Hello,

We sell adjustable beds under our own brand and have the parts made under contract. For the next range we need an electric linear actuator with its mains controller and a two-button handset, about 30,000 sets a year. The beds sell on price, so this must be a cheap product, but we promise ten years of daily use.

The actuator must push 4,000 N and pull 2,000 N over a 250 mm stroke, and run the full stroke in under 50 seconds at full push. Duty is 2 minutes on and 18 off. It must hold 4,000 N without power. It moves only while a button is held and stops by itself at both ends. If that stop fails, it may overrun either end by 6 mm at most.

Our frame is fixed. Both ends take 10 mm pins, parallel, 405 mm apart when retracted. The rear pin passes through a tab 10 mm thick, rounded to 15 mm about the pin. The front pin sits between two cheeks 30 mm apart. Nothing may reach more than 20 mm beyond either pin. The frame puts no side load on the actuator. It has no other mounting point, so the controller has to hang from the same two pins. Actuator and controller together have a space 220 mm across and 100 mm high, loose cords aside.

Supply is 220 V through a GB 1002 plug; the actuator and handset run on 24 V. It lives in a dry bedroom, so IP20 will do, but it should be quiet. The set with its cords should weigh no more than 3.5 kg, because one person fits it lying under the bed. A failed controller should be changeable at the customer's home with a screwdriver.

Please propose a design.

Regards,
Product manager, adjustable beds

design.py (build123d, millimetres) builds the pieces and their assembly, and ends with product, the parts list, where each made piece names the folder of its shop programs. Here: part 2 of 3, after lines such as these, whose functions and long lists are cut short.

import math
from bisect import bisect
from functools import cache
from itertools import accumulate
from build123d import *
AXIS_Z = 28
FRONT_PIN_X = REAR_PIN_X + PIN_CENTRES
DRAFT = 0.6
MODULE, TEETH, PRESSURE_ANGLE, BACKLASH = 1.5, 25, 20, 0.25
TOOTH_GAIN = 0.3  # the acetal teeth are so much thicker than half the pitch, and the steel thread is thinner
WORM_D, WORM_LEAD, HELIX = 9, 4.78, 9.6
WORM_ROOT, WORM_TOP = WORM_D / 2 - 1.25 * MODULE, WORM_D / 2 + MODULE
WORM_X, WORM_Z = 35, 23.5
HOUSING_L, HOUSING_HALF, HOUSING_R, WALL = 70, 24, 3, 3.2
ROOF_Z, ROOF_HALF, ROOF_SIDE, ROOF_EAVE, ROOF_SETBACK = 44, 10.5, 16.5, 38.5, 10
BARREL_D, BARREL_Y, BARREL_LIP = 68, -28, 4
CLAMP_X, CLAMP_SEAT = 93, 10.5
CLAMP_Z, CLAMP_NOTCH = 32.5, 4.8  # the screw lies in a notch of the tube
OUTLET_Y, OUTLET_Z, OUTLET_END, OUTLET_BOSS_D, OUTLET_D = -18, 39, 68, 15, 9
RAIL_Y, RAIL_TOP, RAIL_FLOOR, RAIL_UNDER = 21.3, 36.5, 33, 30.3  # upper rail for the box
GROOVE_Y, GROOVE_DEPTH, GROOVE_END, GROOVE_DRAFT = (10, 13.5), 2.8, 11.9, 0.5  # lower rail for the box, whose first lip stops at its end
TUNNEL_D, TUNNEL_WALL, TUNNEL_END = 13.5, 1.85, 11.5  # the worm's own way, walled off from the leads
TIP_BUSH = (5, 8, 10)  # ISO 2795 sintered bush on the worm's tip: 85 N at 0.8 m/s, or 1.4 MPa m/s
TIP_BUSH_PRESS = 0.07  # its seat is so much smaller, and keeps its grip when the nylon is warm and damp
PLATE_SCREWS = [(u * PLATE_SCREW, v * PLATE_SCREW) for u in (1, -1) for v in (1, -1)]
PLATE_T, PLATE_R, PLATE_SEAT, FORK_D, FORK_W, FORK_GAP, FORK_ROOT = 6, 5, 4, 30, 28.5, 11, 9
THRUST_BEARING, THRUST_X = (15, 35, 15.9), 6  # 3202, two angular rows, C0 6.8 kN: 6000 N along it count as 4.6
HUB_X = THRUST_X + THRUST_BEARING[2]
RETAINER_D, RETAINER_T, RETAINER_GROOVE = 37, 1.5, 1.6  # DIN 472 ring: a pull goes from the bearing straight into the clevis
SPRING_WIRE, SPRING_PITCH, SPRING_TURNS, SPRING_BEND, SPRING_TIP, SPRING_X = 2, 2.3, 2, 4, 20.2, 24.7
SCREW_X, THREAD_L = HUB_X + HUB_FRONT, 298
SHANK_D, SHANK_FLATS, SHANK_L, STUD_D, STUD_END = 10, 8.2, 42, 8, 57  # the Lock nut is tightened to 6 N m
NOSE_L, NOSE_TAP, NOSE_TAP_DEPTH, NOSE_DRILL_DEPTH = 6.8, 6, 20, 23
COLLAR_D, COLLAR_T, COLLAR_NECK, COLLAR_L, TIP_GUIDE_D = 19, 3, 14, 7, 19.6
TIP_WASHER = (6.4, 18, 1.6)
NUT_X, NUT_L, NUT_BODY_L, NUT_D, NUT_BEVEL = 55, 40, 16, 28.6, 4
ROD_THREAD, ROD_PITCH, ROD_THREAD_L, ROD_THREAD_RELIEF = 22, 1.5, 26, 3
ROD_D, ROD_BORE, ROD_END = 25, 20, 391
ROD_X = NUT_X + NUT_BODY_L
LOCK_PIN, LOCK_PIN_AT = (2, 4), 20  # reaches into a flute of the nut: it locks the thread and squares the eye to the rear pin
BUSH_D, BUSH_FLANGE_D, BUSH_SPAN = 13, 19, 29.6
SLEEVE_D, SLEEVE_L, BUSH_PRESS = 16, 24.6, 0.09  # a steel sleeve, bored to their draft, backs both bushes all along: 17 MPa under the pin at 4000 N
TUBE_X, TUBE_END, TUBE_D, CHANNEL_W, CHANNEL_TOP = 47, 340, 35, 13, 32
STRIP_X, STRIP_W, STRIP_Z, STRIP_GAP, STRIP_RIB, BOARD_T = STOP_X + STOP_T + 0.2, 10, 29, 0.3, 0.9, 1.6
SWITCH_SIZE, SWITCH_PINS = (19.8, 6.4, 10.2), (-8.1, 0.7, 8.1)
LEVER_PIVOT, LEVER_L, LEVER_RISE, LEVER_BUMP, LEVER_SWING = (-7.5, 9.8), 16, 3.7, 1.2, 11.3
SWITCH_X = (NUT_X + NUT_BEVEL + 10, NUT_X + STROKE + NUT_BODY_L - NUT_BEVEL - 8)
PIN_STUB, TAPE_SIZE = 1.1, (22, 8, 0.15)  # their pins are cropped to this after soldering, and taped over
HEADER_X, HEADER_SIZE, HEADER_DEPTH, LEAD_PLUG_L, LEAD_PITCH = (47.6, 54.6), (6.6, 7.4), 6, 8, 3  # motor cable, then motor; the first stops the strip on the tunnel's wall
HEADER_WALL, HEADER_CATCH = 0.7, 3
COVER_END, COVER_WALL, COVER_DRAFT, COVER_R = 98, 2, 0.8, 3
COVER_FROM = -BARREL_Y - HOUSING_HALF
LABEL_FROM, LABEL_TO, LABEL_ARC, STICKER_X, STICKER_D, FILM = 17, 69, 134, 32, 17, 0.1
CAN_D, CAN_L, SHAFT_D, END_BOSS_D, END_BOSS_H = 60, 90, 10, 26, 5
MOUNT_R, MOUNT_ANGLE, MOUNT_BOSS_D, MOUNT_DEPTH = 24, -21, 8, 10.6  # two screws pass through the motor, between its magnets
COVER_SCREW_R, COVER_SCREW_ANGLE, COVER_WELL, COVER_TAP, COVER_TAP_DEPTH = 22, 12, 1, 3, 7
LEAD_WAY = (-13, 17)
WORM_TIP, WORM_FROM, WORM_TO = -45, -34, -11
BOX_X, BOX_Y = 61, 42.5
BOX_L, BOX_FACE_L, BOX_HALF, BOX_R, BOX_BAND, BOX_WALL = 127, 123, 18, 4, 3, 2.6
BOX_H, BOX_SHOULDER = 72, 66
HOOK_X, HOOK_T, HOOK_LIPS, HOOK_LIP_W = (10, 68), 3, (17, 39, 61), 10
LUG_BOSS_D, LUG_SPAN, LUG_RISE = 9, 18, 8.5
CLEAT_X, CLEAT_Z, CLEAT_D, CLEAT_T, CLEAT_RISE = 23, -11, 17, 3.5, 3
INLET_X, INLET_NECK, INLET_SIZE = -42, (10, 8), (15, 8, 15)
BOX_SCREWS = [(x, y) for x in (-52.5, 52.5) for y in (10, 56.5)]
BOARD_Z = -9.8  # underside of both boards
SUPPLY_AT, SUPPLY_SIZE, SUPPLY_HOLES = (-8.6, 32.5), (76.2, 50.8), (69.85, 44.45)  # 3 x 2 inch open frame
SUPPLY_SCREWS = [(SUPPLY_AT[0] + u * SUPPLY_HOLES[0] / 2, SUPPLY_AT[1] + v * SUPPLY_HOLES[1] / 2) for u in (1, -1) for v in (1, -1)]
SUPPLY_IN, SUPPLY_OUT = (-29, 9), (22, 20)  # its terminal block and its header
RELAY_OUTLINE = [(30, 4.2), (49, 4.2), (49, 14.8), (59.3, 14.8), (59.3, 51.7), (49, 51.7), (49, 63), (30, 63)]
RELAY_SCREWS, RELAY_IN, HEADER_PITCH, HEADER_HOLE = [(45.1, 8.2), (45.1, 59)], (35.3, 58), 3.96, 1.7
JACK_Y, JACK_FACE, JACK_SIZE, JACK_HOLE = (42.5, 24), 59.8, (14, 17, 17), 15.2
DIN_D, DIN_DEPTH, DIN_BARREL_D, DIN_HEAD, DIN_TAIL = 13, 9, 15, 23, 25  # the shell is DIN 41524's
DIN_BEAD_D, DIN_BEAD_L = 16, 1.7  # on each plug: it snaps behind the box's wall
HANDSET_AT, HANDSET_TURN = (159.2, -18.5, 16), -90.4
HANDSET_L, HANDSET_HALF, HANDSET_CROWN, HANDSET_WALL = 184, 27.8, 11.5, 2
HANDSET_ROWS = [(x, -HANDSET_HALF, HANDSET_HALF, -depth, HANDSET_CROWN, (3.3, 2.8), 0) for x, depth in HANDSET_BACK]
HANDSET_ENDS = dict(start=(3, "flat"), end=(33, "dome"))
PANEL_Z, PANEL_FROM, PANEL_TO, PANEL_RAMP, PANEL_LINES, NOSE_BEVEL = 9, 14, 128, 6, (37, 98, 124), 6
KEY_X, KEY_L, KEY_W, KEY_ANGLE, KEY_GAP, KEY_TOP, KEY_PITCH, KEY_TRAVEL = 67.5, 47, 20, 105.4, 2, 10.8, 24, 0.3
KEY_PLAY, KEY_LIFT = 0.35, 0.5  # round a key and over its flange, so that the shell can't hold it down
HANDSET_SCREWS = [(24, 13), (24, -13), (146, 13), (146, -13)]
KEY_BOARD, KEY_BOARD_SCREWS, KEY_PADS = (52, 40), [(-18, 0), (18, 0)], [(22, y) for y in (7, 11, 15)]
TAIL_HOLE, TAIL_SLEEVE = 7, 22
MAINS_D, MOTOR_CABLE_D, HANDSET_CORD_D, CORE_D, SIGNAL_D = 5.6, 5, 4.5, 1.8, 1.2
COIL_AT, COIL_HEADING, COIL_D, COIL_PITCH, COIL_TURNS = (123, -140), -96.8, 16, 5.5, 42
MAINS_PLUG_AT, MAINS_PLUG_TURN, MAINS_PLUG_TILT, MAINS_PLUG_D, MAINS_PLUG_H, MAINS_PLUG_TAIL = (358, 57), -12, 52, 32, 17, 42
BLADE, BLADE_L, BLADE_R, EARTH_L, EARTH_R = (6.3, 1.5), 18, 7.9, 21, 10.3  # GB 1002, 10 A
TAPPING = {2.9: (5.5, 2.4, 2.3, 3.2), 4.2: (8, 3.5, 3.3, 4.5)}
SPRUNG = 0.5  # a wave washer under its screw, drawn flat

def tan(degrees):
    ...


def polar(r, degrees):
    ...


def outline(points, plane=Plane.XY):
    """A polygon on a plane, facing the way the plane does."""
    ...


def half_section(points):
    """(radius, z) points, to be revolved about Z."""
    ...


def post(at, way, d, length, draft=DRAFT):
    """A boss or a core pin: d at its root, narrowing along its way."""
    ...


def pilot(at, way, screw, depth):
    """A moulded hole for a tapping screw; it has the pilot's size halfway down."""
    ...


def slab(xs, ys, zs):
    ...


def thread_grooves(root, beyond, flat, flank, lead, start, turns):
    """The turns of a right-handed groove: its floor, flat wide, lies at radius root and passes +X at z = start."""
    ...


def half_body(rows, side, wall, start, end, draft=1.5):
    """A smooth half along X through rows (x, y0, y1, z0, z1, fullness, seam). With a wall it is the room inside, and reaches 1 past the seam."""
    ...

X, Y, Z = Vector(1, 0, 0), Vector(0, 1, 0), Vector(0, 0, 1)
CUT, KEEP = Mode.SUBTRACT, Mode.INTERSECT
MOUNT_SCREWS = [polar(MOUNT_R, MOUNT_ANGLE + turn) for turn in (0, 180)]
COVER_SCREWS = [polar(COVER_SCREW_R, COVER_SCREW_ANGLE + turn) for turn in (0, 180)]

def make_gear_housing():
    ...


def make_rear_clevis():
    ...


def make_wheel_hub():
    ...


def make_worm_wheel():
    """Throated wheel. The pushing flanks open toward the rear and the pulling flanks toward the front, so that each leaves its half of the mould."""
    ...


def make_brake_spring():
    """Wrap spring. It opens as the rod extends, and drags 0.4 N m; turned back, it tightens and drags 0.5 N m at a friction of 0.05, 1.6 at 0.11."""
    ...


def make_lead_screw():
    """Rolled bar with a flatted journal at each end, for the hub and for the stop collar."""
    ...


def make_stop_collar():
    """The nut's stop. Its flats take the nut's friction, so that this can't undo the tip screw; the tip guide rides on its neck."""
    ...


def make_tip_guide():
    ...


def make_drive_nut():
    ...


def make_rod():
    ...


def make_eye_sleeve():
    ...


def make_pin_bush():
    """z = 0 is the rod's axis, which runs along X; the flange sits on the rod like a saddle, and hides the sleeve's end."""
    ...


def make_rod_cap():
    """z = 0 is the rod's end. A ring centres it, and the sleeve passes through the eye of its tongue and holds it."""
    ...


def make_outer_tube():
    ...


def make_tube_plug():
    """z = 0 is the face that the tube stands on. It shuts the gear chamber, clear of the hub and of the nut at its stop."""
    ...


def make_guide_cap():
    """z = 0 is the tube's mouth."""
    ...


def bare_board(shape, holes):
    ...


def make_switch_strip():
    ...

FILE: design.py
# ---------------------------------------------------------------- motor
@cache
def make_motor_can():
    """The standing part of the bought motor: can, end shields and magnets."""
    r, bore, boss = CAN_D / 2, SHAFT_D / 2 + 0.02, END_BOSS_D / 2
    with BuildPart() as can:
        revolve(half_section([(bore, 0), (r - 0.5, 0), (r, 0.5), (r, CAN_L - 0.5), (r - 0.5, CAN_L), (boss, CAN_L), (boss - 1, CAN_L + END_BOSS_H), (0, CAN_L + END_BOSS_H), (0, CAN_L + 3.5), (bore, CAN_L + 3.5),
                              (bore, CAN_L - 8), (r - 2, CAN_L - 8), (r - 2, 8), (bore, 8)]), Axis.Z)
        for turn in (25, 205):
            revolve(Rot(0, 0, MOUNT_ANGLE + turn) * half_section([(21.5, 28), (r - 2, 28), (r - 2, 76), (21.5, 76)]), Axis.Z, 130)
        add([post((x, y, 0), Z, TAPPING[4.2][3], CAN_L, 0) for x, y in MOUNT_SCREWS], mode=CUT)
        add([post((x, y, CAN_L), -Z, COVER_TAP, COVER_TAP_DEPTH, 0) for x, y in COVER_SCREWS], mode=CUT)
        add([post((LEAD_WAY[0] + side * LEAD_PITCH / 2, LEAD_WAY[1], 0), Z, CORE_D + 0.2, 3, 0) for side in (1, -1)], mode=CUT)
    return can.part


WORM_FLAT = WORM_LEAD / 2 - 2.5 * MODULE * tan(PRESSURE_ANGLE) + TOOTH_GAIN + BACKLASH
WORM_GROOVE_START = -HOUSING_HALF - 3.25 * WORM_LEAD  # a crest points down at the wheel


@cache
def make_worm_shaft():
    """The turning part of the bought motor: the rolled worm, and commutator and armature on its shaft."""
    tip, shaft, turns = TIP_BUSH[0] / 2 - 0.02, SHAFT_D / 2, round((WORM_TO - WORM_GROOVE_START) / WORM_LEAD)
    worm = [(0, WORM_TIP), (tip - 0.6, WORM_TIP), (tip, WORM_TIP + 1), (tip, WORM_FROM), (WORM_TOP - 1.5, WORM_FROM), (WORM_TOP, WORM_FROM + 1.5), (WORM_TOP, WORM_TO - 1), (shaft, WORM_TO)]
    armature = [(shaft, 10), (11, 10), (11, 22), (16, 24), (19, 31), (21, 31), (21, 73), (19, 73), (16, 80), (shaft, 81)]
    with BuildPart() as rotor:
        revolve(half_section(worm + armature + [(shaft, CAN_L + 3), (0, CAN_L + 3)]), Axis.Z)
        add(thread_grooves(WORM_ROOT, WORM_TOP + 0.3, WORM_FLAT, PRESSURE_ANGLE, WORM_LEAD, WORM_GROOVE_START, turns), mode=CUT)
    return rotor.part


def cover_radius(z):
    return BARREL_D / 2 - (z - COVER_FROM) * tan(COVER_DRAFT)


@cache
def make_motor_cover():
    floor = COVER_END - COVER_WALL
    with BuildPart() as cover:
        with BuildSketch(Plane.XZ) as profile:
            Polygon((0, floor), (cover_radius(floor) - COVER_WALL, floor), (BARREL_D / 2 - COVER_WALL, COVER_FROM + 0.4), (BARREL_D / 2 - COVER_WALL + 0.4, COVER_FROM), (BARREL_D / 2, COVER_FROM),
                    (cover_radius(COVER_END), COVER_END), (0, COVER_END), align=None)
            fillet([v for v in profile.vertices() if v.X > 1 and v.Y > COVER_END - 0.1], COVER_R)
            fillet([v for v in profile.vertices() if v.X > 1 and abs(v.Y - floor) < 0.01], COVER_R - COVER_WALL)
        revolve(axis=Axis.Z)
        for x, y in COVER_SCREWS:  # posts stand on the motor, and the heads are half sunk
            add(post((x, y, floor + 0.5), -Z, 7.6, floor + 0.5 - CAN_L, 2))
            add(post((x, y, COVER_END), -Z, 6.2, COVER_WELL, 2), mode=CUT)
            add(post((x, y, COVER_END - COVER_WELL), -Z, COVER_TAP + 0.4, COVER_END - CAN_L, -1), mode=CUT)
    return cover.part


# ---------------------------------------------------------------- control box
def box_section(z, inset):
    """The box's outline at z from the seam: its top is gabled and its ends lean in."""
    f = max(abs(z) - BOX_BAND, 0) / (BOX_HALF - BOX_BAND)
    lean = abs(z) * tan(1.5)
    length, top = BOX_L - 2 * lean + f * (BOX_FACE_L - BOX_L + 1), BOX_H - lean + f * (BOX_SHOULDER - BOX_H + 0.5)
    with BuildSketch(Plane.XY.offset(z)) as shape:
        with Locations((0, (top + lean) / 2)):
            RectangleRounded(length - 2 * inset, top - lean - 2 * inset, BOX_R - inset)
    return shape.face().moved(Pos(0, 0, z))


@cache
def box_half(side, inset=0.0):
    with BuildPart() as half:
        loft([box_section(side * z, inset) for z in (0, BOX_BAND, BOX_HALF - inset)], ruled=True)
        if inset < 1:
            fillet(half.faces().sort_by(Axis.Z)[0 if side < 0 else -1].edges(), 2)
    return half.part


def box_openings():
    """Notches in the seam for the two plugs, wider inside for their beads, and for the mains cord."""
    inlet = slab((INLET_X - INLET_NECK[0] / 2, INLET_X + INLET_NECK[0] / 2), (BOX_H - 5, BOX_H + 1), (-INLET_NECK[1] / 2, INLET_NECK[1] / 2))
    return [inlet] + [post((JACK_FACE - 2, y, 0), X, JACK_HOLE, 7, 0) + post((JACK_FACE - 2, y, 0), X, DIN_BEAD_D + 0.4, DIN_BEAD_L + 2.1, 0) for y in JACK_Y]


def hook_lips():
    """For each lip of the two hooks: (x, y from, y to, z of its gripping face), in the box's coordinates."""
    upper = [(x - BOX_X, AXIS_Z + RAIL_FLOOR + 0.4, AXIS_Z + RAIL_TOP + 0.3, BOX_Y - RAIL_Y + 0.1) for x in HOOK_LIPS]
    flank = lambda x: GROOVE_Y[1] + (x - HOOK_LIP_W / 2 - GROOVE_END) * tan(GROOVE_DRAFT)  # the lower lips follow the groove's draft
    lower = [(x - BOX_X, AXIS_Z - HOUSING_HALF - 0.2, AXIS_Z - HOUSING_HALF + GROOVE_DEPTH - 0.3, BOX_Y - flank(x) + 0.1) for x in HOOK_LIPS]
    return upper + lower


def hook_windows():
    """Each lip is moulded through a window in the wall behind it; the gear housing covers these."""
    windows = []
    for x, y0, y1, z in hook_lips():
        with BuildPart() as window:
            with BuildSketch(Plane.XY.offset(z)):
                with Locations((x, (y0 + y1) / 2)):
                    Rectangle(HOOK_LIP_W + 0.4, y1 - y0 + 0.6)
            extrude(amount=BOX_HALF - BOX_WALL - 3 - z, taper=-DRAFT)
        windows.append(window.part.solid())
    return windows


@cache
def make_box_base():
    """The shell toward the actuator, with the two hooks and the lug."""
    x0, x1 = (x - BOX_X for x in HOOK_X)
    lug = (CLAMP_X - BOX_X, AXIS_Z + CLAMP_Z)
    lug_end, (_, _, under, upper_grip), (_, over, _, lower_grip) = BOX_Y - CLAMP_SEAT - 0.3, *hook_lips()[::len(HOOK_LIPS)]
    with BuildPart() as base:
        add(box_half(1))
        for y0, y1, root, end in ((under, under + HOOK_T + 0.5, 8, upper_grip + 3), (over - HOOK_T, over, 14, lower_grip + 2.8)):
            with BuildSketch(Plane.XY.offset(root)):
                with Locations(((x0 + x1) / 2, (y0 + y1) / 2)):
                    Rectangle(x1 - x0, y1 - y0)
            extrude(amount=end - root, taper=DRAFT)
        add(post((*lug, 8), Z, LUG_BOSS_D + 0.4, lug_end - 8))
        with BuildSketch(Plane.XY.offset(8)):
            with Locations(lug):
                Rectangle(LUG_SPAN, 2.4)
                with Locations((0, 1 - LUG_BOSS_D / 2)), GridLocations(LUG_SPAN / 2 - 1, 0, 3, 1):  # three ribs run up onto the gable
                    Rectangle(2.2, LUG_BOSS_D / 2 - 1 + LUG_RISE, align=(Align.CENTER, Align.MIN))
        extrude(amount=lug_end - 8.6, taper=DRAFT)
        add(box_half(1, BOX_WALL), mode=CUT)
        extrude(box_section(0, BOX_WALL / 2 - 0.05), BOX_BAND - 0.8, dir=Z, mode=CUT)  # step for the cover's lip
        add(pilot((*lug, lug_end), -Z, 4.2, 14), mode=CUT)
        add(hook_windows(), mode=CUT)
        for x, y0, y1, z in hook_lips():
            grow = (0, 1) if y0 > BOX_H / 2 else (-1, 0)
            add(slab((x - HOOK_LIP_W / 2, x + HOOK_LIP_W / 2), (y0 + grow[0], y1 + grow[1]), (z, z + 2.6)))
        for x, y in BOX_SCREWS:  # screw wells
            add(post((x, y, BOX_HALF - 1), -Z, 9.8, BOX_HALF - 1, 1))
            add(post((x, y, BOX_HALF), -Z, 6.6, BOX_HALF - 2.5, 1), mode=CUT)
            add(post((x, y, 0), Z, TAPPING[2.9][3], 2.5, 0), mode=CUT)
        add(box_openings(), mode=CUT)
    return base.part


@cache
def make_box_cover():
    """The outer shell: it carries both boards and the cord cleat."""
    floor = BOX_WALL - BOX_HALF
    with BuildPart() as cover:
        add(box_half(-1))
        with BuildSketch(Plane.XY):
            with Locations((CLEAT_X, BOX_SHOULDER - 1)):
                Rectangle(3, BOX_H + CLEAT_RISE - BOX_SHOULDER + 1.3, align=(Align.CENTER, Align.MIN))
        extrude(amount=CLEAT_Z - 4, taper=DRAFT)
        with BuildSketch(Plane(origin=(CLEAT_X, BOX_H + CLEAT_RISE, CLEAT_Z))):
            Ellipse(CLEAT_D / 2, CLEAT_T)
            Rectangle(CLEAT_D, 2 * CLEAT_T, align=(Align.MIN, Align.MIN), mode=KEEP)
        revolve(axis=Axis((CLEAT_X, 0, CLEAT_Z), Y))
        add(box_half(-1, BOX_WALL), mode=CUT)
        lip = Face(box_section(0, BOX_WALL / 2 + 0.05).outer_wire(), [box_section(0, BOX_WALL).outer_wire()])
        extrude(lip, BOX_BAND - 1, dir=Z)
        for places, top, depth in ((BOX_SCREWS, 0, 0.5 - floor), (SUPPLY_SCREWS + RELAY_SCREWS, BOARD_Z, 7)):  # bosses
            add([post((x, y, floor - 0.5), Z, 6.4, top - floor + 0.5) for x, y in places])
            add([pilot((x, y, top), -Z, 2.9, depth) for x, y in places], mode=CUT)
        for y in JACK_Y:  # posts under the sockets
            add(post((JACK_FACE - 4, y + 6, floor - 0.5), Z, 2.4, BOARD_Z - floor + 0.5))
        add(box_openings(), mode=CUT)
    return cover.part


@cache
def make_relay_board():
    with BuildSketch() as shape:
        add(outline(RELAY_OUTLINE))
        fillet(shape.vertices(), 1)
    with BuildPart() as board:
        add(bare_board(shape.face(), RELAY_SCREWS))
        with Locations(RELAY_IN), GridLocations(0, HEADER_PITCH, 1, 2):
            Hole(HEADER_HOLE / 2)
    return board.part


# ---------------------------------------------------------------- handset
def handset_cuts(inset):
    """The sunken key panel and the bevel at the top, as side views."""
    z, rise = PANEL_Z - inset, HANDSET_CROWN - PANEL_Z + 1
    ramp = PANEL_RAMP * rise / (rise - 1)
    panel = [(PANEL_FROM - inset / 4, z), (PANEL_TO + inset / 4, z), (PANEL_TO + ramp + inset / 4, z + rise), (PANEL_FROM - ramp - inset / 4, z + rise)]
    nose = [(inset - 1, 4.5 - inset / 2), (inset + NOSE_BEVEL + 2, HANDSET_CROWN + 2 - inset / 2), (inset - 1, HANDSET_CROWN + 2)]
    return [Solid.extrude(outline(points, Plane.XZ.offset(-40)), -Y * 80) for points in (panel, nose)]


@cache
def handset_half(side, inset=0.0):
    with BuildPart() as half:
        add(half_body(HANDSET_ROWS, side, inset, **HANDSET_ENDS))
        if side > 0:
            add(handset_cuts(inset), mode=CUT)
        lean = [(inset + 0.1 - side * tan(1.5) * side * 2, -side * 2), (inset + 0.1 + 18 * tan(1.5), side * 18), (-2, side * 18), (-2, -side * 2)]
        extrude(outline(lean, Plane.XZ), 40, both=True, mode=CUT)  # draft on the top end
    return half.part


def key_outline(grown=0.0):
    """One half of the slanted pair of keys, about the pair's middle."""
    with BuildSketch() as shape:
        SlotOverall(KEY_L + 2 * grown, KEY_W + 2 * grown, rotation=KEY_ANGLE)
        with Locations((0, KEY_GAP / 2 - grown)):
            Rectangle(KEY_L, KEY_L, align=(Align.CENTER, Align.MIN), mode=KEEP)
        fillet(shape.vertices().group_by(Axis.Y)[0], max(1.2 + grown, 0.3))
    return shape.face()


def cord_hole():
    return post((HANDSET_L - 8, 0, 0), X, TAIL_HOLE, 10, 0)


WELL_FLOOR, WELL_TOP = -4.5, -2


@cache
def make_handset_front():
    with BuildPart() as bosses:
        add([post((x, y, WELL_TOP), Z, 6, HANDSET_CROWN - WELL_TOP, -DRAFT) for x, y in HANDSET_SCREWS])
        add([post((KEY_X + x, y, 0), Z, 6, HANDSET_CROWN, -DRAFT) for x, y in KEY_BOARD_SCREWS])
    with BuildPart() as front:
        add(handset_half(1))
        add(handset_half(1, HANDSET_WALL) - bosses.part, mode=CUT)
        add([post((x, y, WELL_TOP), Z, 6, -WELL_TOP, -DRAFT) for x, y in HANDSET_SCREWS])
        add([pilot((x, y, WELL_TOP), Z, 2.9, 9.2) for x, y in HANDSET_SCREWS], mode=CUT)
        add([pilot((KEY_X + x, y, 0), Z, 2.9, 7.3) for x, y in KEY_BOARD_SCREWS], mode=CUT)
        for turn in (0, 180):
            extrude(Pos(KEY_X, 0, PANEL_Z - 4.5) * Rot(0, 0, turn) * key_outline(KEY_PLAY), 6, dir=Z, mode=CUT)
        for x in PANEL_LINES:
            extrude(outline([(x, PANEL_Z - 0.4), (x + 0.8, PANEL_Z + 0.4), (x - 0.8, PANEL_Z + 0.4)], Plane.XZ), HANDSET_HALF, both=True, mode=CUT)
        add(cord_hole(), mode=CUT)
    return front.part


@cache
def make_handset_back():
    with BuildPart() as back:
        add(handset_half(-1))
        wells = [post((x, y, WELL_TOP + 1), -Z, 9.4, 18, -1) for x, y in HANDSET_SCREWS]
        add(handset_half(-1, HANDSET_WALL) - wells, mode=CUT)
        for x, y in HANDSET_SCREWS:
            add(post((x, y, WELL_FLOOR), -Z, 6.1, 14, -1), mode=CUT)
            add(post((x, y, WELL_FLOOR), Z, TAPPING[2.9][3], 4, 0), mode=CUT)
            add(post((x, y, WELL_TOP), Z, 6.2, 1.1, -15), mode=CUT)  # centres the front's boss
        add(cord_hole(), mode=CUT)
    return back.part


KEY_SWITCH = polar(KEY_PITCH / 2, KEY_ANGLE)
STEM, STEM_TOP = 3.8, 7.3  # the square stem of a 12 mm tact switch


@cache
def make_button():
    flange = PANEL_Z - HANDSET_WALL - KEY_LIFT
    with BuildPart() as button:
        extrude(Pos(0, 0, flange) * key_outline(), KEY_TOP - flange, dir=Z, taper=1)
        fillet(button.faces().sort_by(Axis.Z)[-1].edges(), 0.8)
        with BuildSketch(Plane.XY.offset(flange - 1)):
            add(key_outline(0.8))
            Rectangle(KEY_L, KEY_L - 11, mode=KEEP)
            add(key_outline())
        extrude(amount=1)
        extrude(Pos(0, 0, flange - 1) * key_outline(-1.1), KEY_TOP - flange - 0.4, dir=Z, taper=1, mode=CUT)
        add(post((*KEY_SWITCH, KEY_TOP - 1), -Z, 7.4, KEY_TOP - 1 - STEM_TOP + 2, 1))
        add(slab(*[(c - STEM / 2 + 0.02, c + STEM / 2 - 0.02) for c in KEY_SWITCH], (0, STEM_TOP)), mode=CUT)
        add(post((*KEY_SWITCH, STEM_TOP), Z, 3.2, KEY_TOP - 1.4 - STEM_TOP, 1), mode=CUT)
    return button.part


@cache
def make_handset_board():
    with BuildSketch() as shape:
        RectangleRounded(*KEY_BOARD, 2)
    return bare_board(shape.face(), KEY_BOARD_SCREWS)


# ---------------------------------------------------------------- bought parts
def pan_screw(d, length, head_d, head_h, point):
    with BuildPart() as screw:
        tip = [(0.1 * d, -length), (d / 2, 0.8 * d - length)] if point else [(0.39 * d, -length), (d / 2, 0.12 * d - length)]
        revolve(half_section([(0, -length), *tip, (d / 2, 0), (head_d / 2, 0), (head_d / 2, 0.5 * head_h), (0.44 * head_d, 0.8 * head_h), (0.31 * head_d, head_h), (0, head_h)]), Axis.Z)
        with Locations((0, 0, head_h)):
            Box(0.55 * head_d, 0.12 * head_d, head_h, mode=CUT)
            Box(0.12 * head_d, 0.55 * head_d, head_h, mode=CUT)
    return screw.part


@cache
def make_tapping_screw(d, length):
    return pan_screw(d, length, *TAPPING[d][:2], point=True)


@cache
def make_cover_screw():
    return pan_screw(COVER_TAP, 12, 5.6, 2.4, point=False)


@cache
def make_tip_screw():
    with BuildPart() as screw:
        revolve(half_section([(0, -20), (2.4, -20), (3, -19.4), (3, 0), (5.25, 0), (5.25, 0.5), (4.75, 1.3), (3.7, 2.5), (2.3, 3.3), (0, 3.3)]), Axis.Z)
        with BuildSketch(Plane.XY.offset(3.3)):
            RegularPolygon(2, 6, major_radius=False)
        extrude(amount=-2.1, mode=CUT)
    return screw.part


@cache
def make_bearing_retainer():
    """Circlip as it lies in its groove; the gap and the eyes point to -Y."""
    r = RETAINER_D / 2 - 0.02
    with BuildPart() as ring:
        with BuildSketch():
            Circle(r)
            with Locations((0, -0.6)):
                Circle(r - 2.8, mode=CUT)
            with Locations((-5, 3.3 - r), (5, 3.3 - r)):
                Circle(2.4)
                Circle(1.25, mode=CUT)
            Rectangle(5.6, r, align=(Align.CENTER, Align.MAX), mode=CUT)
        extrude(amount=RETAINER_T)
    return ring.part


@cache
def make_ring(bore, d, length):
    with BuildPart() as ring:
        Cylinder(d / 2, length, align=(Align.CENTER, Align.CENTER, Align.MIN))
        Hole(bore / 2)
    return ring.part


def make_inner_ring(bore, d, width):
    return make_ring(bore, bore + 0.32 * (d - bore), width)


def make_outer_ring(bore, d, width):
    return make_ring(bore + 0.32 * (d - bore) + 0.4, d, width)


@cache
def make_lock_nut():
    with BuildPart() as nut:
        with BuildSketch():
            RegularPolygon(6.5, 6, major_radius=False)
        extrude(amount=6.8)
        add(post((0, 0, 6.8), Z, 12.2, 2.4, 20))
        Hole(STUD_D / 2)
    return nut.part


@cache
def make_strip_header():
    """Its mouth is at z = 0 and faces +Z; it stands on the strip with its +Y face. A cut corner keys the plug, and a window takes its barb."""
    width, height = HEADER_SIZE
    with BuildPart() as header:
        Box(width, height, STRIP_W, align=(Align.CENTER, Align.CENTER, Align.MAX))
        add(lead_plug_nose(HEADER_DEPTH + 0.3, HEADER_WALL), mode=CUT)
        add(slab((-1.2, 1.2), (-height, 0), (0.1 - HEADER_CATCH, -HEADER_DEPTH)), mode=CUT)
    return header.part


def lead_plug_nose(length, inset):
    width, height = (size / 2 - inset for size in HEADER_SIZE)
    return Solid.extrude(outline([(-width, -height), (width - 1.5, -height), (width, 1.5 - height), (width, height), (-width, height)]), -length * Z)


@cache
def make_lead_plug():
    face = HEADER_WALL + 0.05 - HEADER_SIZE[1] / 2
    with BuildPart() as plug:
        Box(*HEADER_SIZE, LEAD_PLUG_L, align=(Align.CENTER, Align.CENTER, Align.MIN))
        add(lead_plug_nose(HEADER_DEPTH, HEADER_WALL + 0.05))
        extrude(outline([(face, -HEADER_CATCH), (face - 0.4, -HEADER_CATCH - 0.2), (face, -HEADER_CATCH - 2)], Plane.YZ), 1, both=True)
    return plug.part


@cache
def make_insulating_tape():
    """It is stuck to the strip's back at its edges, and spans the cropped pins of an end switch."""
    length, width, thickness = TAPE_SIZE
    half = [(width / 2, 0), (width / 2 - 1.2, 0), (1.6, PIN_STUB + 0.05)]
    under = half + [(-y, z) for y, z in half[::-1]]
    with BuildPart() as tape:
        extrude(outline(under + [(y, z + thickness) for y, z in under[::-1]], Plane.YZ), length / 2, both=True)
    return tape.part


@cache
def make_end_switch():
    length, width, height = SWITCH_SIZE
    with BuildPart() as case:
        Box(length, width, height, align=(Align.CENTER, Align.CENTER, Align.MIN))
        add(post((LEVER_PIVOT[0], -1.85, LEVER_PIVOT[1]), Y, 1.7, 3.7, 0), mode=CUT)
        add(slab((LEVER_PIVOT[0], length), (-1.85, 1.85), (height - 0.8, height)), mode=CUT)
        add([post((x, -width, 2.9), Y, 2.35, 2 * width, 0) for x in (-4.75, 4.75)], mode=CUT)
    return case.part


@cache
def make_switch_lever():
    """About its pivot, free; the bump at its tip rides on the nut's cam."""
    with BuildPart() as lever:
        with BuildSketch(Plane.XZ):
            Circle(0.8)
            Polygon((0, 0), (LEVER_L, LEVER_RISE), (LEVER_L, LEVER_RISE + 0.3), (0, 0.3), align=None)
            with Locations((LEVER_L, LEVER_RISE)):
                with BuildSketch(mode=Mode.PRIVATE) as bump:
                    Circle(LEVER_BUMP)
                    Circle(LEVER_BUMP - 0.3, mode=CUT)
                    with Locations((0, -0.3)):
                        Rectangle(5, 5, align=(Align.CENTER, Align.MIN), mode=KEEP)
                add(bump.sketch)
        extrude(amount=1.8, both=True)
    return lever.part


@cache
def make_key_switch():
    with BuildPart() as case:
        Box(12, 12, 3.5, align=(Align.CENTER, Align.CENTER, Align.MIN))
        add(post((0, 0, 2 - KEY_TRAVEL), Z, 7.2, 2, 0), mode=CUT)
    return case.part


@cache
def make_key_stem():
    with BuildPart() as stem:
        add(post((0, 0, 2), Z, 7.1, 2.3, 0))
        add(slab((-STEM / 2, STEM / 2), (-STEM / 2, STEM / 2), (4, STEM_TOP)))
    return stem.part


@cache
def make_power_supply():
    with BuildPart() as supply:
        Box(*SUPPLY_SIZE, BOARD_T, align=(Align.CENTER, Align.CENTER, Align.MIN))
        with GridLocations(*SUPPLY_HOLES, 2, 2):
            Hole(1.65)
        add(slab((-2, 22), (-13, 11), (BOARD_T, 23)))  # transformer
        add(slab((-8, -5), (-22, 14), (BOARD_T, 23)))  # heat sinks
        add(slab((-2, 27), (-22, -19), (BOARD_T, 23)))
        add(post((-18, -14, BOARD_T), Z, 16, 22, 0))  # reservoir
        add(slab((-36, -29), (-16, -2), (BOARD_T, 15)))  # mains filter
        add(post((-13, 18, BOARD_T), Z, 8.4, 8, 0))  # mains fuse
        add([post((31, y, BOARD_T), Z, 10, 18, 0) for y in (-9, 3)])  # output capacitors
        add(slab((SUPPLY_IN[0] - 7.5, SUPPLY_IN[0] + 7.5), (SUPPLY_IN[1] - 8, SUPPLY_IN[1]), (BOARD_T, 13)))
        add(slab((SUPPLY_OUT[0] - 4, SUPPLY_OUT[0] + 4), (SUPPLY_OUT[1] - 4, SUPPLY_OUT[1] + 4), (BOARD_T, 11)))
    return supply.part


@cache
def make_din_socket():
    """Its mouth is at z = 0 and faces +Z; it stands on the board with its -Y face."""
    depth, width, height = JACK_SIZE
    with BuildPart() as socket:
        add(slab((-width / 2, width / 2), (BOARD_Z + BOARD_T, BOARD_Z + BOARD_T + height), (-depth, 0)))
        add(make_ring(DIN_D - 1.2, DIN_D, DIN_DEPTH).moved(Pos(0, 0, -DIN_DEPTH)) - slab((-1, 1), (0, DIN_D), (-DIN_DEPTH, 0)), mode=CUT)
    return socket.part


@cache
def make_power_header():
    """Two-pole latching header, 3.96 pitch, with the supply lead's housing on it."""
    with BuildPart() as header:
        Box(8, 8.5, 12, align=(Align.CENTER, Align.CENTER, Align.MIN))
        add(slab((-2, 2), (-4.25, -5.5), (5, 11)))
    return header.part


def ribbed_sleeve(d0, d1, length, ribs):
    """Half section of a cord's bend relief, from z = 0."""
    points, step = [(0, 0)], length / ribs
    for k in range(ribs):
        r = (d0 + (d1 - d0) * k / (ribs - 1)) / 2
        points += [(r, k * step), (r, (k + 0.6) * step), (r - 0.8, (k + 0.6) * step), (r - 0.8, (k + 1) * step)]
    return half_section(points + [(0, length)])

@cache
def make_din_plug():
    """Angled plug; z = 0 lies on the socket, and the cord leaves along -Y."""
    with BuildPart() as plug:
        add(make_ring(DIN_D - 1.2, DIN_D, DIN_DEPTH - 0.5).moved(Pos(0, 0, 0.5 - DIN_DEPTH)) - slab((-1.1, 1.1), (0, DIN_D), (-DIN_DEPTH, 0)))
        with BuildSketch(Plane.XZ) as profile:
            Polygon((0, 0), (DIN_BARREL_D / 2 - 0.1, 0), (DIN_BEAD_D / 2, DIN_BEAD_L - 0.4), (DIN_BARREL_D / 2, DIN_BEAD_L),
                    (DIN_BARREL_D / 2, DIN_HEAD - 7), (DIN_BARREL_D / 2 + 0.7, DIN_HEAD - 6), (DIN_BARREL_D / 2 + 0.7, DIN_HEAD + 6.5), (0, DIN_HEAD + 6.5), align=None)
            fillet(profile.vertices().group_by(Axis.Y)[-1].sort_by(Axis.X)[-1], 3)
        revolve(axis=Axis.Z)
        add(post((0, 0, DIN_HEAD), -Y, 11.4, 10, 0))
        tail = Plane(origin=(0, -10, DIN_HEAD), x_dir=X, z_dir=-Y)
        revolve(tail * ribbed_sleeve(10.4, 8.4, DIN_TAIL - 10, 4), Axis(tail.origin, -Y))
    return plug.part


OUTLET_SLEEVE = 10
OUTLET_SHANK, OUTLET_SLANT, OUTLET_BARB, OUTLET_BARB_L = 8.2, 31, 0.8, 3.3


@cache
def make_motor_cable_relief():
    """z = 0 lies on the boss. The barb is slanted, like the wall of the wiring room that it catches behind."""
    catch = Plane(origin=(0, 0, -OUTLET_SHANK), x_dir=X, z_dir=Z).rotated((-OUTLET_SLANT, 0, 0))
    with BuildPart() as relief:
        add(post((0, 0, 0), -Z, OUTLET_D + 0.1, 2 * OUTLET_SHANK))
        split(bisect_by=catch)
        revolve(ribbed_sleeve(11, 8, OUTLET_SLEEVE, 3), Axis.Z)
        for drop, r in ((0, OUTLET_D / 2 + OUTLET_BARB), (OUTLET_BARB_L, OUTLET_D / 2 - 0.5)):
            with BuildSketch(Pos(0, 0, -drop) * catch.location):
                Ellipse(r / math.cos(math.radians(OUTLET_SLANT)), r, rotation=90)
        loft()
    return relief.part


@cache
def make_handset_relief():
    """z = 0 is the handset's tip; a collar lies inside the shells."""
    with BuildPart() as relief:
        revolve(ribbed_sleeve(9.5, 7, TAIL_SLEEVE, 6), Axis.Z)
        revolve(half_section([(0, 0), (TAIL_HOLE / 2, 0), (TAIL_HOLE / 2, -5.4), (4.4, -6.4), (4.4, -8.5), (0, -8.5)]), Axis.Z)
    return relief.part


INLET_WAY = Vector(0.88, 0.35, -0.32).normalized()
INLET_TIP = Vector(0, INLET_SIZE[1] / 2 + 1, 0) + INLET_WAY * 11


@cache
def make_mains_relief():
    """y = 0 lies on the box's ridge."""
    with BuildPart() as relief:
        Box(*INLET_SIZE, align=(Align.CENTER, Align.MIN, Align.CENTER))
        fillet(relief.edges().filter_by(Axis.Y) + relief.faces().sort_by(Axis.Y)[-1].edges(), 1.5)
        add(slab((-INLET_NECK[0] / 2, INLET_NECK[0] / 2), (-BOX_WALL - 0.2, 0), (-INLET_NECK[1] / 2, INLET_NECK[1] / 2)))
        add(slab((-7.5, 7.5), (-BOX_WALL - 2.2, -BOX_WALL - 0.2), (-2.8, 2.8)))
        add(post(INLET_TIP - INLET_WAY * 11, INLET_WAY, 8.6, 11, 2))
    return relief.part


@cache
def make_mains_plug():
    """Its face is z = 0, and the cord leaves along -X."""
    with BuildPart() as plug:
        add(post((0, 0, 0), -Z, MAINS_PLUG_D, MAINS_PLUG_H, 6))
        fillet(plug.edges().sort_by(Axis.Z)[0], 5)
        fillet(plug.edges().sort_by(Axis.Z)[-1], 1)
        tail = Plane(origin=(-8, 0, -MAINS_PLUG_H / 2 - 1), z_dir=-X)
        add(post(tail.origin, -X, 14, 17, 3))
        revolve(tail.offset(17) * ribbed_sleeve(11.5, 9, MAINS_PLUG_TAIL - 25, 4), Axis(tail.origin, -X))
    return plug.part


@cache
def make_plug_blade(length):
    with BuildPart() as blade:
        Box(*BLADE, length, align=(Align.CENTER, Align.CENTER, Align.MIN))
        chamfer(blade.edges().filter_by(Axis.Y).group_by(Axis.Z)[-1], 1.5)
    return blade.part


COIL_R = (COIL_D - HANDSET_CORD_D) / 2


@cache
def make_cord_coil():
    helix = Edge.make_helix(COIL_PITCH, COIL_PITCH, COIL_R, lefthand=True)
    with BuildPart() as turn:
        with BuildSketch(Plane(origin=helix @ 0, z_dir=helix % 0)):
            Circle(HANDSET_CORD_D / 2)
        sweep(path=helix, is_frenet=True)
    turns = [Pos(0, 0, k * COIL_PITCH) * turn.part.solid() for k in range(COIL_TURNS)]
    with BuildPart() as coil:
        add(turns[0].fuse(*turns[1:], glue=True, tol=0.001))
    return coil.part


@cache
def make_rating_label():
    with BuildPart() as label:
        film = [(cover_radius(z) + t, z) for z, t in ((LABEL_FROM, 0), (LABEL_FROM, FILM), (LABEL_TO, FILM), (LABEL_TO, 0))]
        revolve(Rot(0, 0, 90 - LABEL_ARC / 2) * half_section(film), Axis.Z, LABEL_ARC)
    return label.part


@cache
def make_test_sticker():
    ridge, fall = WORM_X - STICKER_X, 20 * tan(DRAFT)
    roof = [(ridge - 20, -fall), (ridge, 0), (ridge + 20, -fall)]
    with BuildPart() as sticker:
        extrude(outline(roof + [(x, z + FILM) for x, z in roof[::-1]], Plane.XZ), STICKER_D, both=True)
        Cylinder(STICKER_D / 2, 2, mode=KEEP)
    return sticker.part


# ---------------------------------------------------------------- places
AXIS = Pos(0, 0, AXIS_Z)
MOTOR = Pos(WORM_X, -HOUSING_HALF, AXIS_Z + WORM_Z) * Location(Plane.XZ)
BOX = Pos(BOX_X, BOX_Y, 0) * Location(Plane.XZ)
HANDSET = Pos(*HANDSET_AT) * Rot(0, 0, HANDSET_TURN)
FLIP = Rot(180, 0, 0)
STRIP = AXIS * Pos(STRIP_X, 0, STRIP_Z) * FLIP
HEADER_Z = STRIP_Z - BOARD_T - HEADER_SIZE[1] / 2
HEADERS = [AXIS * Pos(x, -STRIP_W / 2, HEADER_Z) * Location(Plane.XZ) for x in HEADER_X]
SWITCHES = [AXIS * Pos(x, 0, STRIP_Z - BOARD_T) * FLIP * Rot(0, 0, turn) for x, turn in zip(SWITCH_X, (180, 0))]
LEVERS = [place * Pos(LEVER_PIVOT[0], 0, LEVER_PIVOT[1]) for place in SWITCHES]
JACKS = [BOX * Location(Plane(origin=(JACK_FACE, y, 0), x_dir=Y, z_dir=X)) for y in JACK_Y]
KEYS = [HANDSET * Pos(KEY_X, 0, 0) * Rot(0, 0, turn) for turn in (0, 180)]
INLET = BOX * Pos(INLET_X, BOX_H, 0)
SUPPLY = BOX * Pos(*SUPPLY_AT, BOARD_Z)
COIL = Pos(*COIL_AT, COIL_D / 2) * Rot(0, 0, COIL_HEADING) * Rot(0, 90, 0)
MAINS_PLUG = Pos(*MAINS_PLUG_AT, 19.8) * Rot(0, 0, MAINS_PLUG_TURN) * Rot(MAINS_PLUG_TILT, 0, 0)
BLADES = [Rot(0, 0, turn) * Pos(BLADE_R, 0, 0) * Rot(0, 0, 90) for turn in (120, 240)]  # live and neutral, 30 degrees to the earth blade


def along_rod(x, y=0, z=0):
    return AXIS * Pos(x, y, z) * Location(Plane.YZ)


def on(place, *point):
    """A point of a piece, in the product's frame."""
    return [round(v, 2) for v in (place * Pos(*point)).position]


def toward(place, *way):
    return [round(v, 3) for v in ((place * Pos(*way)).position - place.position).normalized()]


def cable(d, colour, points, start, end):
    """A lead on the frame through points; it leaves along start and arrives along end."""
    ways = [start] + [[round(v, 3) for v in (Vector(b) - Vector(a)).normalized()] for a, b in zip(points, points[2:])] + [end]
    return {"d": d, "finish": colour, "through": [["frame", list(p), list(w)] for p, w in zip(points, ways)]}


def copies(name, count):
    return [f"{name}-{k + 1}" for k in range(count)]


def put(names, way=None, travel=None, **how):
    step = {"put": [names] if isinstance(names, str) else names, **how}
    return {**step, "from": list(way), "travel": travel} if way else step


if __name__ == "__main__":
    st29_8, st29_9, st42_25, st42_32, st42_100 = (make_tapping_screw(*size) for size in ((2.9, 8), (2.9, 9.5), (4.2, 25), (4.2, 32), (4.2, 100)))
    collar_x = SCREW_X + THREAD_L
    washer_x = collar_x + COLLAR_L + TIP_WASHER[2]
    assembly = Compound(children=[
        AXIS * make_gear_housing(),  # Gear housing-1
        along_rod(0) * make_rear_clevis(),  # Rear clevis-1
        *[along_rod(-PLATE_SEAT, y, z) * FLIP * st42_25 for y, z in PLATE_SCREWS],  # Clevis screw
        along_rod(THRUST_X) * make_outer_ring(*THRUST_BEARING),  # Thrust bearing outer ring-1
        along_rod(THRUST_X) * make_inner_ring(*THRUST_BEARING),  # Thrust bearing inner ring-1
        along_rod(HUB_X) * make_bearing_retainer(),  # Bearing retainer-1
        along_rod(HUB_X) * Rot(0, 0, -90) * make_wheel_hub(),  # Wheel hub-1
        along_rod(WORM_X) * Rot(0, 0, -90) * make_worm_wheel(),  # Worm wheel-1
        along_rod(SPRING_X) * Rot(0, 0, 90) * make_brake_spring(),  # Brake spring-1
        along_rod(SCREW_X) * Rot(0, 0, -90) * make_lead_screw(),  # Lead screw-1
        along_rod(THRUST_X - 2) * make_ring(8.4, 20, 2),  # Spindle washer-1
        along_rod(THRUST_X - 2) * FLIP * make_lock_nut(),  # Lock nut-1
        along_rod(collar_x) * Rot(0, 0, -90) * make_stop_collar(),  # Stop collar-1
        along_rod(collar_x + COLLAR_T + 0.15) * make_tip_guide(),  # Tip guide-1
        along_rod(collar_x + COLLAR_L) * make_ring(*TIP_WASHER),  # Tip washer-1
        along_rod(washer_x) * make_ring(6.4, 12, SPRUNG),  # Tip spring washer-1
        along_rod(washer_x + SPRUNG) * make_tip_screw(),  # Tip screw-1
        along_rod(NUT_X) * Rot(0, 0, -90) * make_drive_nut(),  # Drive nut-1
        along_rod(ROD_X) * make_rod(),  # Rod-1
        AXIS * Pos(ROD_X + LOCK_PIN_AT, 0, 0.1 - ROD_D / 2) * make_ring(1.2, *LOCK_PIN),  # Lock pin-1
        AXIS * Pos(FRONT_PIN_X, -SLEEVE_L / 2, 0) * Rot(90, 0, 0) * make_eye_sleeve(),  # Eye sleeve-1
        *[AXIS * Pos(FRONT_PIN_X, 0, 0) * Rot(turn, 0, 0) * make_pin_bush() for turn in (90, -90)],  # Pin bush
        along_rod(ROD_END) * make_rod_cap(),  # Rod cap-1
        along_rod(TUBE_X) * make_tube_plug(),  # Tube plug-1
        along_rod(TUBE_X) * make_outer_tube(),  # Outer tube-1
        along_rod(TUBE_END) * make_guide_cap(),  # Guide cap-1
        STRIP * make_switch_strip(),  # Switch strip-1
        *[place * make_end_switch() for place in SWITCHES],  # End switch
        LEVERS[0] * Rot(0, LEVER_SWING, 0) * make_switch_lever(),  # Switch lever-1
        LEVERS[1] * make_switch_lever(),  # Switch lever-2
        *[AXIS * Pos(x, 0, STRIP_Z) * make_insulating_tape() for x in SWITCH_X],  # Insulating tape
        *[place * make_strip_header() for place in HEADERS],  # Strip header
        *[place * make_lead_plug() for place in HEADERS],  # Lead plug
        along_rod(OUTLET_END, OUTLET_Y, OUTLET_Z) * make_motor_cable_relief(),  # Motor cable relief-1
        AXIS * Pos(WORM_X, TUNNEL_END, WORM_Z) * Rot(-90, 0, 0) * make_ring(*TIP_BUSH),  # Worm bush-1
        MOTOR * make_motor_can(),  # Motor can-1
        MOTOR * make_worm_shaft(),  # Worm shaft-1
        *[MOTOR * Pos(x, y, CAN_L) * st42_100 for x, y in MOUNT_SCREWS],  # Tie screw
        MOTOR * make_motor_cover(),  # Motor cover-1
        *[MOTOR * Pos(x, y, COVER_END - COVER_WELL) * make_cover_screw() for x, y in COVER_SCREWS],  # Cover screw
        MOTOR * make_rating_label(),  # Rating label-1
        AXIS * Pos(STICKER_X, 0, ROOF_Z) * make_test_sticker(),  # Test sticker-1
        BOX * make_box_base(),  # Box base-1
        BOX * make_box_cover(),  # Box cover-1
        *[BOX * Pos(x, y, 2.5) * st29_9 for x, y in BOX_SCREWS],  # Box screw
        AXIS * Pos(CLAMP_X, -CLAMP_SEAT, CLAMP_Z) * Rot(90, 0, 0) * st42_32,  # Clamp screw-1
        SUPPLY * make_power_supply(),  # Power supply-1
        BOX * Pos(0, 0, BOARD_Z) * make_relay_board(),  # Relay board-1
        *[BOX * Pos(x, y, BOARD_Z + BOARD_T) * st29_8 for x, y in SUPPLY_SCREWS + RELAY_SCREWS],  # Board screw
        BOX * Pos(*RELAY_IN, BOARD_Z + BOARD_T) * make_power_header(),  # Power header-1
        JACKS[0] * make_din_socket(),  # Motor socket-1
        JACKS[1] * make_din_socket(),  # Handset socket-1
        JACKS[0] * make_din_plug(),  # Motor plug-1
        JACKS[1] * make_din_plug(),  # Handset plug-1
        INLET * make_mains_relief(),  # Mains cord relief-1
        MAINS_PLUG * make_mains_plug(),  # Mains plug-1
        *[MAINS_PLUG * place * make_plug_blade(BLADE_L) for place in BLADES],  # Plug blade
        MAINS_PLUG * Pos(EARTH_R, 0, 0) * make_plug_blade(EARTH_L),  # Earth blade-1
        HANDSET * make_handset_front(),  # Handset front-1
        HANDSET * make_handset_back(),  # Handset back-1
        *[HANDSET * Pos(x, y, WELL_FLOOR) * FLIP * st29_9 for x, y in HANDSET_SCREWS],  # Handset screw
        HANDSET * Pos(KEY_X, 0, -BOARD_T) * make_handset_board(),  # Handset board-1
        *[HANDSET * Pos(KEY_X + x, y, -BOARD_T) * FLIP * st29_8 for x, y in KEY_BOARD_SCREWS],  # Key board screw
        *[place * Pos(*KEY_SWITCH, 0) * make_key_switch() for place in KEYS],  # Key switch
        *[place * Pos(*KEY_SWITCH, 0) * make_key_stem() for place in KEYS],  # Key stem
        *[place * make_button() for place in KEYS],  # Button
        HANDSET * Pos(HANDSET_L, 0, 0) * Rot(0, 90, 0) * make_handset_relief(),  # Handset cord relief-1
        COIL * make_cord_coil(),  # Cord coil-1
    ])

    BLACK, CORD = "#1c1c1e plastic", "black rubber"
    RED, BLUE, BROWN, EARTH = "#b3261e plastic", "#1f4fa8 plastic", "#6b3f1d plastic", "#8fae1b plastic"
    MOTOR_UNIT = "permanent-magnet DC worm-shaft motor 60 x 90, 24 V 7 A 170 W at 10 % duty, 4000 rpm free, with ball bearings, thermal cut-out and two leads"
    THRUST, LEAD_CONNECTOR = "double-row angular-contact ball bearing 3202, 15 x 35 x 15.9", "keyed two-pole wire-to-board connector, 3 mm pitch, 10 A"
    END_SWITCH, KEY_SWITCH_NAME = "subminiature microswitch 10 A with spring lever, wired normally closed", "tact switch 12 x 12 x 7.3, 24 V 50 mA, with return spring"
    MAINS_SET, MOTOR_SET = "mains cord set 3 x 0.75 mm2, 250 V 10 A, GB 1002 angled plug", "motor cable 2 x 0.75 mm2, 24 V 10 A"
    HANDSET_SET = "coiled handset cord 3 x 0.14 mm2, 24 V"
    REAR, FRONT, BOX_SIDE, MOTOR_SIDE, UP, DOWN = (-1, 0, 0), (1, 0, 0), (0, 1, 0), (0, -1, 0), (0, 0, 1), (0, 0, -1)
    relief_in, plug_end, bend = OUTLET_END - OUTLET_SHANK - OUTLET_BARB_L, -STRIP_W / 2 - LEAD_PLUG_L, 3 * CORE_D + 0.2
    # Each lead leaves its plug toward the motor, and turns up and back over it.
    turn_back = lambda x: [(x, plug_end + y, HEADER_Z + bend + z) for y, z in (polar(bend, -90 - 45 * n) for n in range(5))]
    curl = lambda k: [Vector(HEADER_X[0] - 7.6, plug_end + 1, HEADER_Z + 2 * bend + (0.7 + 0.2 * k) * n) + Vector(polar(7.6 + k * LEAD_PITCH / 2, 45 * n + 45)) for n in range(6)]
    coil_top, coil_end = on(COIL, COIL_R, 0, 0), on(COIL, COIL_R, 0, COIL_PITCH * COIL_TURNS)
    coil_way = toward(COIL, 0, -2 * math.pi * COIL_R, COIL_PITCH)

    product = {
        "name": "Furniture linear actuator with control box and handset",
        "yearly": 30000,
        "pieces": {
            "Gear housing": {"folder": "gear_housing", "material": "PA6-GF30", "finish": BLACK},
            "Rear clevis": {"folder": "rear_clevis", "material": "aluminium A380", "finish": "aluminium"},
            "Wheel hub": {"folder": "wheel_hub", "material": "case-hardening steel 16MnCr5", "finish": "steel"},
            "Worm wheel": {"folder": "worm_wheel", "material": "acetal (POM)", "finish": "#f1eee2 plastic"},
            "Brake spring": {"folder": "brake_spring", "material": "spring steel", "finish": "steel"},
            "Stop collar": {"folder": "stop_collar", "material": "sintered steel", "finish": "steel"},
            "Tip guide": {"folder": "tip_guide", "material": "acetal (POM)", "finish": "#f1eee2 plastic"},
            "Drive nut": {"folder": "drive_nut", "material": "acetal (POM)", "finish": "#f1eee2 plastic",
                          "threads": [{"male": True, "d": ROD_THREAD, "pitch": ROD_PITCH, "from": [0, 0, NUT_L], "to": [0, 0, NUT_BODY_L + ROD_THREAD_RELIEF]}]},
            "Rod": {"folder": "rod", "material": "aluminium 6061-T6", "finish": "aluminium",
                    "threads": [{"male": False, "d": ROD_THREAD, "pitch": ROD_PITCH, "from": [0, 0, 0], "to": [0, 0, ROD_THREAD_L]}]},
            "Eye sleeve": {"folder": "eye_sleeve", "material": "structural steel S355", "finish": "zinc steel"},
            "Pin bush": {"folder": "pin_bush", "material": "PA6-GF30", "finish": "#b9b2a8 plastic"},
            "Rod cap": {"folder": "rod_cap", "material": "PA6", "finish": BLACK},
            "Outer tube": {"folder": "outer_tube", "material": "aluminium 6063-T6", "finish": "aluminium"},
            "Tube plug": {"folder": "tube_plug", "material": "acetal (POM)", "finish": BLACK},
            "Guide cap": {"folder": "guide_cap", "material": "acetal (POM)", "finish": BLACK},
            "Switch strip": {"folder": "switch_strip", "material": "FR4", "finish": "#1d6b3a plastic"},
            "Motor cover": {"folder": "motor_cover", "material": "ABS V0", "finish": BLACK},
            "Box base": {"folder": "box_base", "material": "PC-ABS V0", "finish": "#1d1f26 plastic"},
            "Box cover": {"folder": "box_cover", "material": "PC-ABS V0", "finish": "#1d1f26 plastic"},
            "Relay board": {"folder": "relay_board", "material": "FR4", "finish": "#1d6b3a plastic"},
            "Handset front": {"folder": "handset_front", "material": "ABS", "finish": "#222224 plastic"},
            "Handset back": {"folder": "handset_back", "material": "ABS", "finish": "#222224 plastic"},
            "Button": {"folder": "button", "material": "ABS", "finish": "white plastic"},
            "Handset board": {"folder": "handset_board", "material": "FR4", "finish": "#1d6b3a plastic"},
            "Motor can": {"bought": MOTOR_UNIT, "material": "steel", "finish": "zinc steel", "grams": 510,
                          "threads": [{"male": False, "d": COVER_TAP, "pitch": 0.5, "from": [x, y, CAN_L], "to": [x, y, CAN_L - COVER_TAP_DEPTH]} for x, y in COVER_SCREWS]},
            "Worm shaft": {"bought": MOTOR_UNIT, "material": "steel", "finish": "steel", "grams": 520},
            "Worm bush": {"bought": "oil-filled sintered bronze bush ISO 2795 5 x 8 x 10", "material": "sintered bronze", "finish": "bronze", "grams": 2},
            "Lead screw": {"bought": "rolled trapezoidal lead screw Tr14 x 3, C45, 362 long, with machined ends", "material": "steel C45", "finish": "steel", "grams": 310,
                           "threads": [{"male": True, "d": STUD_D, "pitch": 1.25, "from": [0, 0, -STUD_END], "to": [0, 0, -SHANK_L - 1.5]},
                                       {"male": False, "d": NOSE_TAP, "pitch": 1, "from": [0, 0, THREAD_L + NOSE_L], "to": [0, 0, THREAD_L + NOSE_L - NOSE_TAP_DEPTH]}]},
            "Thrust bearing outer ring": {"bought": THRUST, "material": "bearing steel 100Cr6", "finish": "steel", "grams": 46},
            "Thrust bearing inner ring": {"bought": THRUST, "material": "bearing steel 100Cr6", "finish": "steel", "grams": 20},
            "Bearing retainer": {"bought": "internal circlip DIN 472 35 x 1.5", "material": "spring steel", "finish": "blackened steel", "grams": 3.5, "flexible": True},
            "Clevis screw": {"bought": "TAPPING 4.2x25"},
            "Clamp screw": {"bought": "TAPPING 4.2x32"},
            "Tie screw": {"bought": "TAPPING 4.2x100"},
            **{name: {"bought": "TAPPING 2.9x9.5"} for name in ("Box screw", "Handset screw")},
            **{name: {"bought": "TAPPING 2.9x8"} for name in ("Board screw", "Key board screw")},
            "Cover screw": {"bought": "ISO7045 M3x12"},
            "Tip screw": {"bought": "ISO7380 M6x20"},
            "Tip spring washer": {"bought": "DIN137 M6"},
            "Lock pin": {"bought": "slotted spring pin ISO 8752 2 x 4", "material": "spring steel", "finish": "blackened steel", "grams": 0.06},
            "Lock nut": {"bought": "ISO7040 M8"},
            "Spindle washer": {"bought": "hardened washer 8.4 x 20 x 2, 300 HV", "material": "steel", "finish": "zinc steel", "grams": 4},
            "Tip washer": {"bought": "large washer DIN 9021 6.4 x 18 x 1.6", "material": "steel", "finish": "zinc steel", "grams": 2.8},
            "Strip header": {"bought": "right-angle header of a " + LEAD_CONNECTOR, "material": "PA6", "finish": BLACK, "grams": 0.7},
            "Lead plug": {"bought": "latching crimp housing of a " + LEAD_CONNECTOR, "material": "PA6", "finish": "white plastic", "grams": 0.8},
            "Insulating tape": {"bought": "glass-cloth insulating tape 8 x 0.15, 22 long", "material": "PET", "finish": "#d9b41c plastic", "grams": 0.04},
            "End switch": {"bought": END_SWITCH, "material": "PBT-GF30", "finish": BLACK, "grams": 1.6},
            "Switch lever": {"bought": END_SWITCH, "material": "stainless steel 304", "finish": "steel", "grams": 0.2},
            "Key switch": {"bought": KEY_SWITCH_NAME, "material": "PBT-GF30", "finish": BLACK, "grams": 0.7},
            "Key stem": {"bought": KEY_SWITCH_NAME, "material": "PBT-GF30", "finish": "#d9b41c plastic", "grams": 0.2},
            "Power supply": {"bought": "open-frame switch-mode power supply 3 x 2 inch, 220 V to 24 V, 7 A 170 W at 10 % duty, current limited at 11 A, with mains fuse", "material": "FR4", "finish": "#35603f plastic", "grams": 150},
            "Power header": {"bought": "two-pole latching connector, 3.96 pitch, 10 A", "material": "PA6", "finish": "white plastic", "grams": 1.5},
            "Motor socket": {"bought": "round DIN motor socket, two-pole, 10 A, board mounting", "material": "PBT-GF30", "finish": BLACK, "grams": 6},
            "Handset socket": {"bought": "round DIN socket, five-pole, board mounting", "material": "PBT-GF30", "finish": BLACK, "grams": 6},
            "Motor plug": {"bought": "angled DIN motor plug, two-pole, 10 A, moulded on its cable", "material": "PVC", "finish": BLACK, "grams": 12},
            "Handset plug": {"bought": "angled DIN plug, five-pole, moulded on its cord", "material": "PVC", "finish": BLACK, "grams": 12},
            "Motor cable relief": {"bought": "moulded strain relief grommet of " + MOTOR_SET, "material": "TPE", "finish": CORD, "grams": 2},
            "Mains cord relief": {"bought": "moulded strain relief grommet of " + MAINS_SET, "material": "TPE", "finish": CORD, "grams": 3},
            "Mains plug": {"bought": MAINS_SET, "material": "PVC", "finish": BLACK, "grams": 24},
            "Plug blade": {"bought": MAINS_SET, "material": "brass", "finish": "chrome", "grams": 1.5},
            "Earth blade": {"bought": MAINS_SET, "material": "brass", "finish": "chrome", "grams": 1.7},
            "Handset cord relief": {"bought": "moulded strain relief grommet of " + HANDSET_SET, "material": "TPE", "finish": CORD, "grams": 2},
            "Cord coil": {"bought": HANDSET_SET, "material": "TPU", "finish": CORD, "grams": 38},
            "Rating label": {"bought": "self-adhesive rating label 74 x 52, blank", "material": "PET", "finish": "#e4e6ea plastic", "grams": 0.5},
            "Test sticker": {"bought": "self-adhesive dot label 17, blank", "material": "PET", "finish": "#18a85e plastic", "grams": 0.05},
        },
        "bodies": {
            "frame": ["Gear housing-1"],
            "rod": ["Rod-1", "Drive nut-1", "Lock pin-1", "Rod cap-1", "Eye sleeve-1", *copies("Pin bush", 2)],
            "spindle": ["Lead screw-1", "Wheel hub-1", "Worm wheel-1", "Thrust bearing inner ring-1", "Spindle washer-1", "Lock nut-1", "Stop collar-1", "Tip guide-1", "Tip washer-1", "Tip spring washer-1", "Tip screw-1"],
            "rotor": ["Worm shaft-1"],
            "rear lever": ["Switch lever-1"],
            "front lever": ["Switch lever-2"],
            "out key": ["Button-1", "Key stem-1"],
            "in key": ["Button-2", "Key stem-2"],
        },
        "joins": [
            ["Worm wheel-1", "Wheel hub-1", "overmould"],
            ["Thrust bearing inner ring-1", "Wheel hub-1", "press"],
            ["Bearing retainer-1", "Rear clevis-1", "snap"],
            ["Worm bush-1", "Gear housing-1", "press"],
            ["Lock pin-1", "Rod-1", "press"],
            *[[name, "Eye sleeve-1", "press"] for name in copies("Pin bush", 2)],
            ["Outer tube-1", "Gear housing-1", "clamp"],  # the Clamp screw also lies in the tube's notch
            ["Guide cap-1", "Outer tube-1", "snap"],
            *[[name, "Switch strip-1", "solder"] for name in copies("End switch", 2) + copies("Strip header", 2)],
            *[[name, "Switch strip-1", "glue"] for name in copies("Insulating tape", 2)],
            *[[f"Lead plug-{k}", f"Strip header-{k}", "snap"] for k in (1, 2)],
            *[[name, "Relay board-1", "solder"] for name in ("Motor socket-1", "Handset socket-1", "Power header-1")],
            *[[name, "Handset board-1", "solder"] for name in copies("Key switch", 2)],
            *[[f"Button-{k}", f"Key stem-{k}", "press"] for k in (1, 2)],  # a push fit; the flange keeps the button in
            *[[f"{name} plug-1", f"{name} socket-1", "press"] for name in ("Motor", "Handset")],  # the grip of the contact springs
            *[[f"{name} plug-1", f"Box {shell}-1", "snap"] for name in ("Motor", "Handset") for shell in ("base", "cover")],
            ["Motor cable relief-1", "Gear housing-1", "snap"],
            ["Rating label-1", "Motor cover-1", "glue"],
            ["Test sticker-1", "Gear housing-1", "glue"],
        ],
        "tolerances": {  # the moulded faces of the bushes' press fits, and the rear face, which sets the wheel's throat under the worm
            "Gear housing": {"features": [{"at": [WORM_X, TUNNEL_END + TIP_BUSH[2] / 2, WORM_Z], "d": TIP_BUSH[1] - TIP_BUSH_PRESS, "size": "JS11"},
                                          {"at": [0, HOUSING_HALF - 1, 0], "place": 0.1}]},
            "Pin bush": {"features": [{"at": [BUSH_D / 2, 0, SLEEVE_L / 4], "size": [-0.04, 0.065]}]},
        },
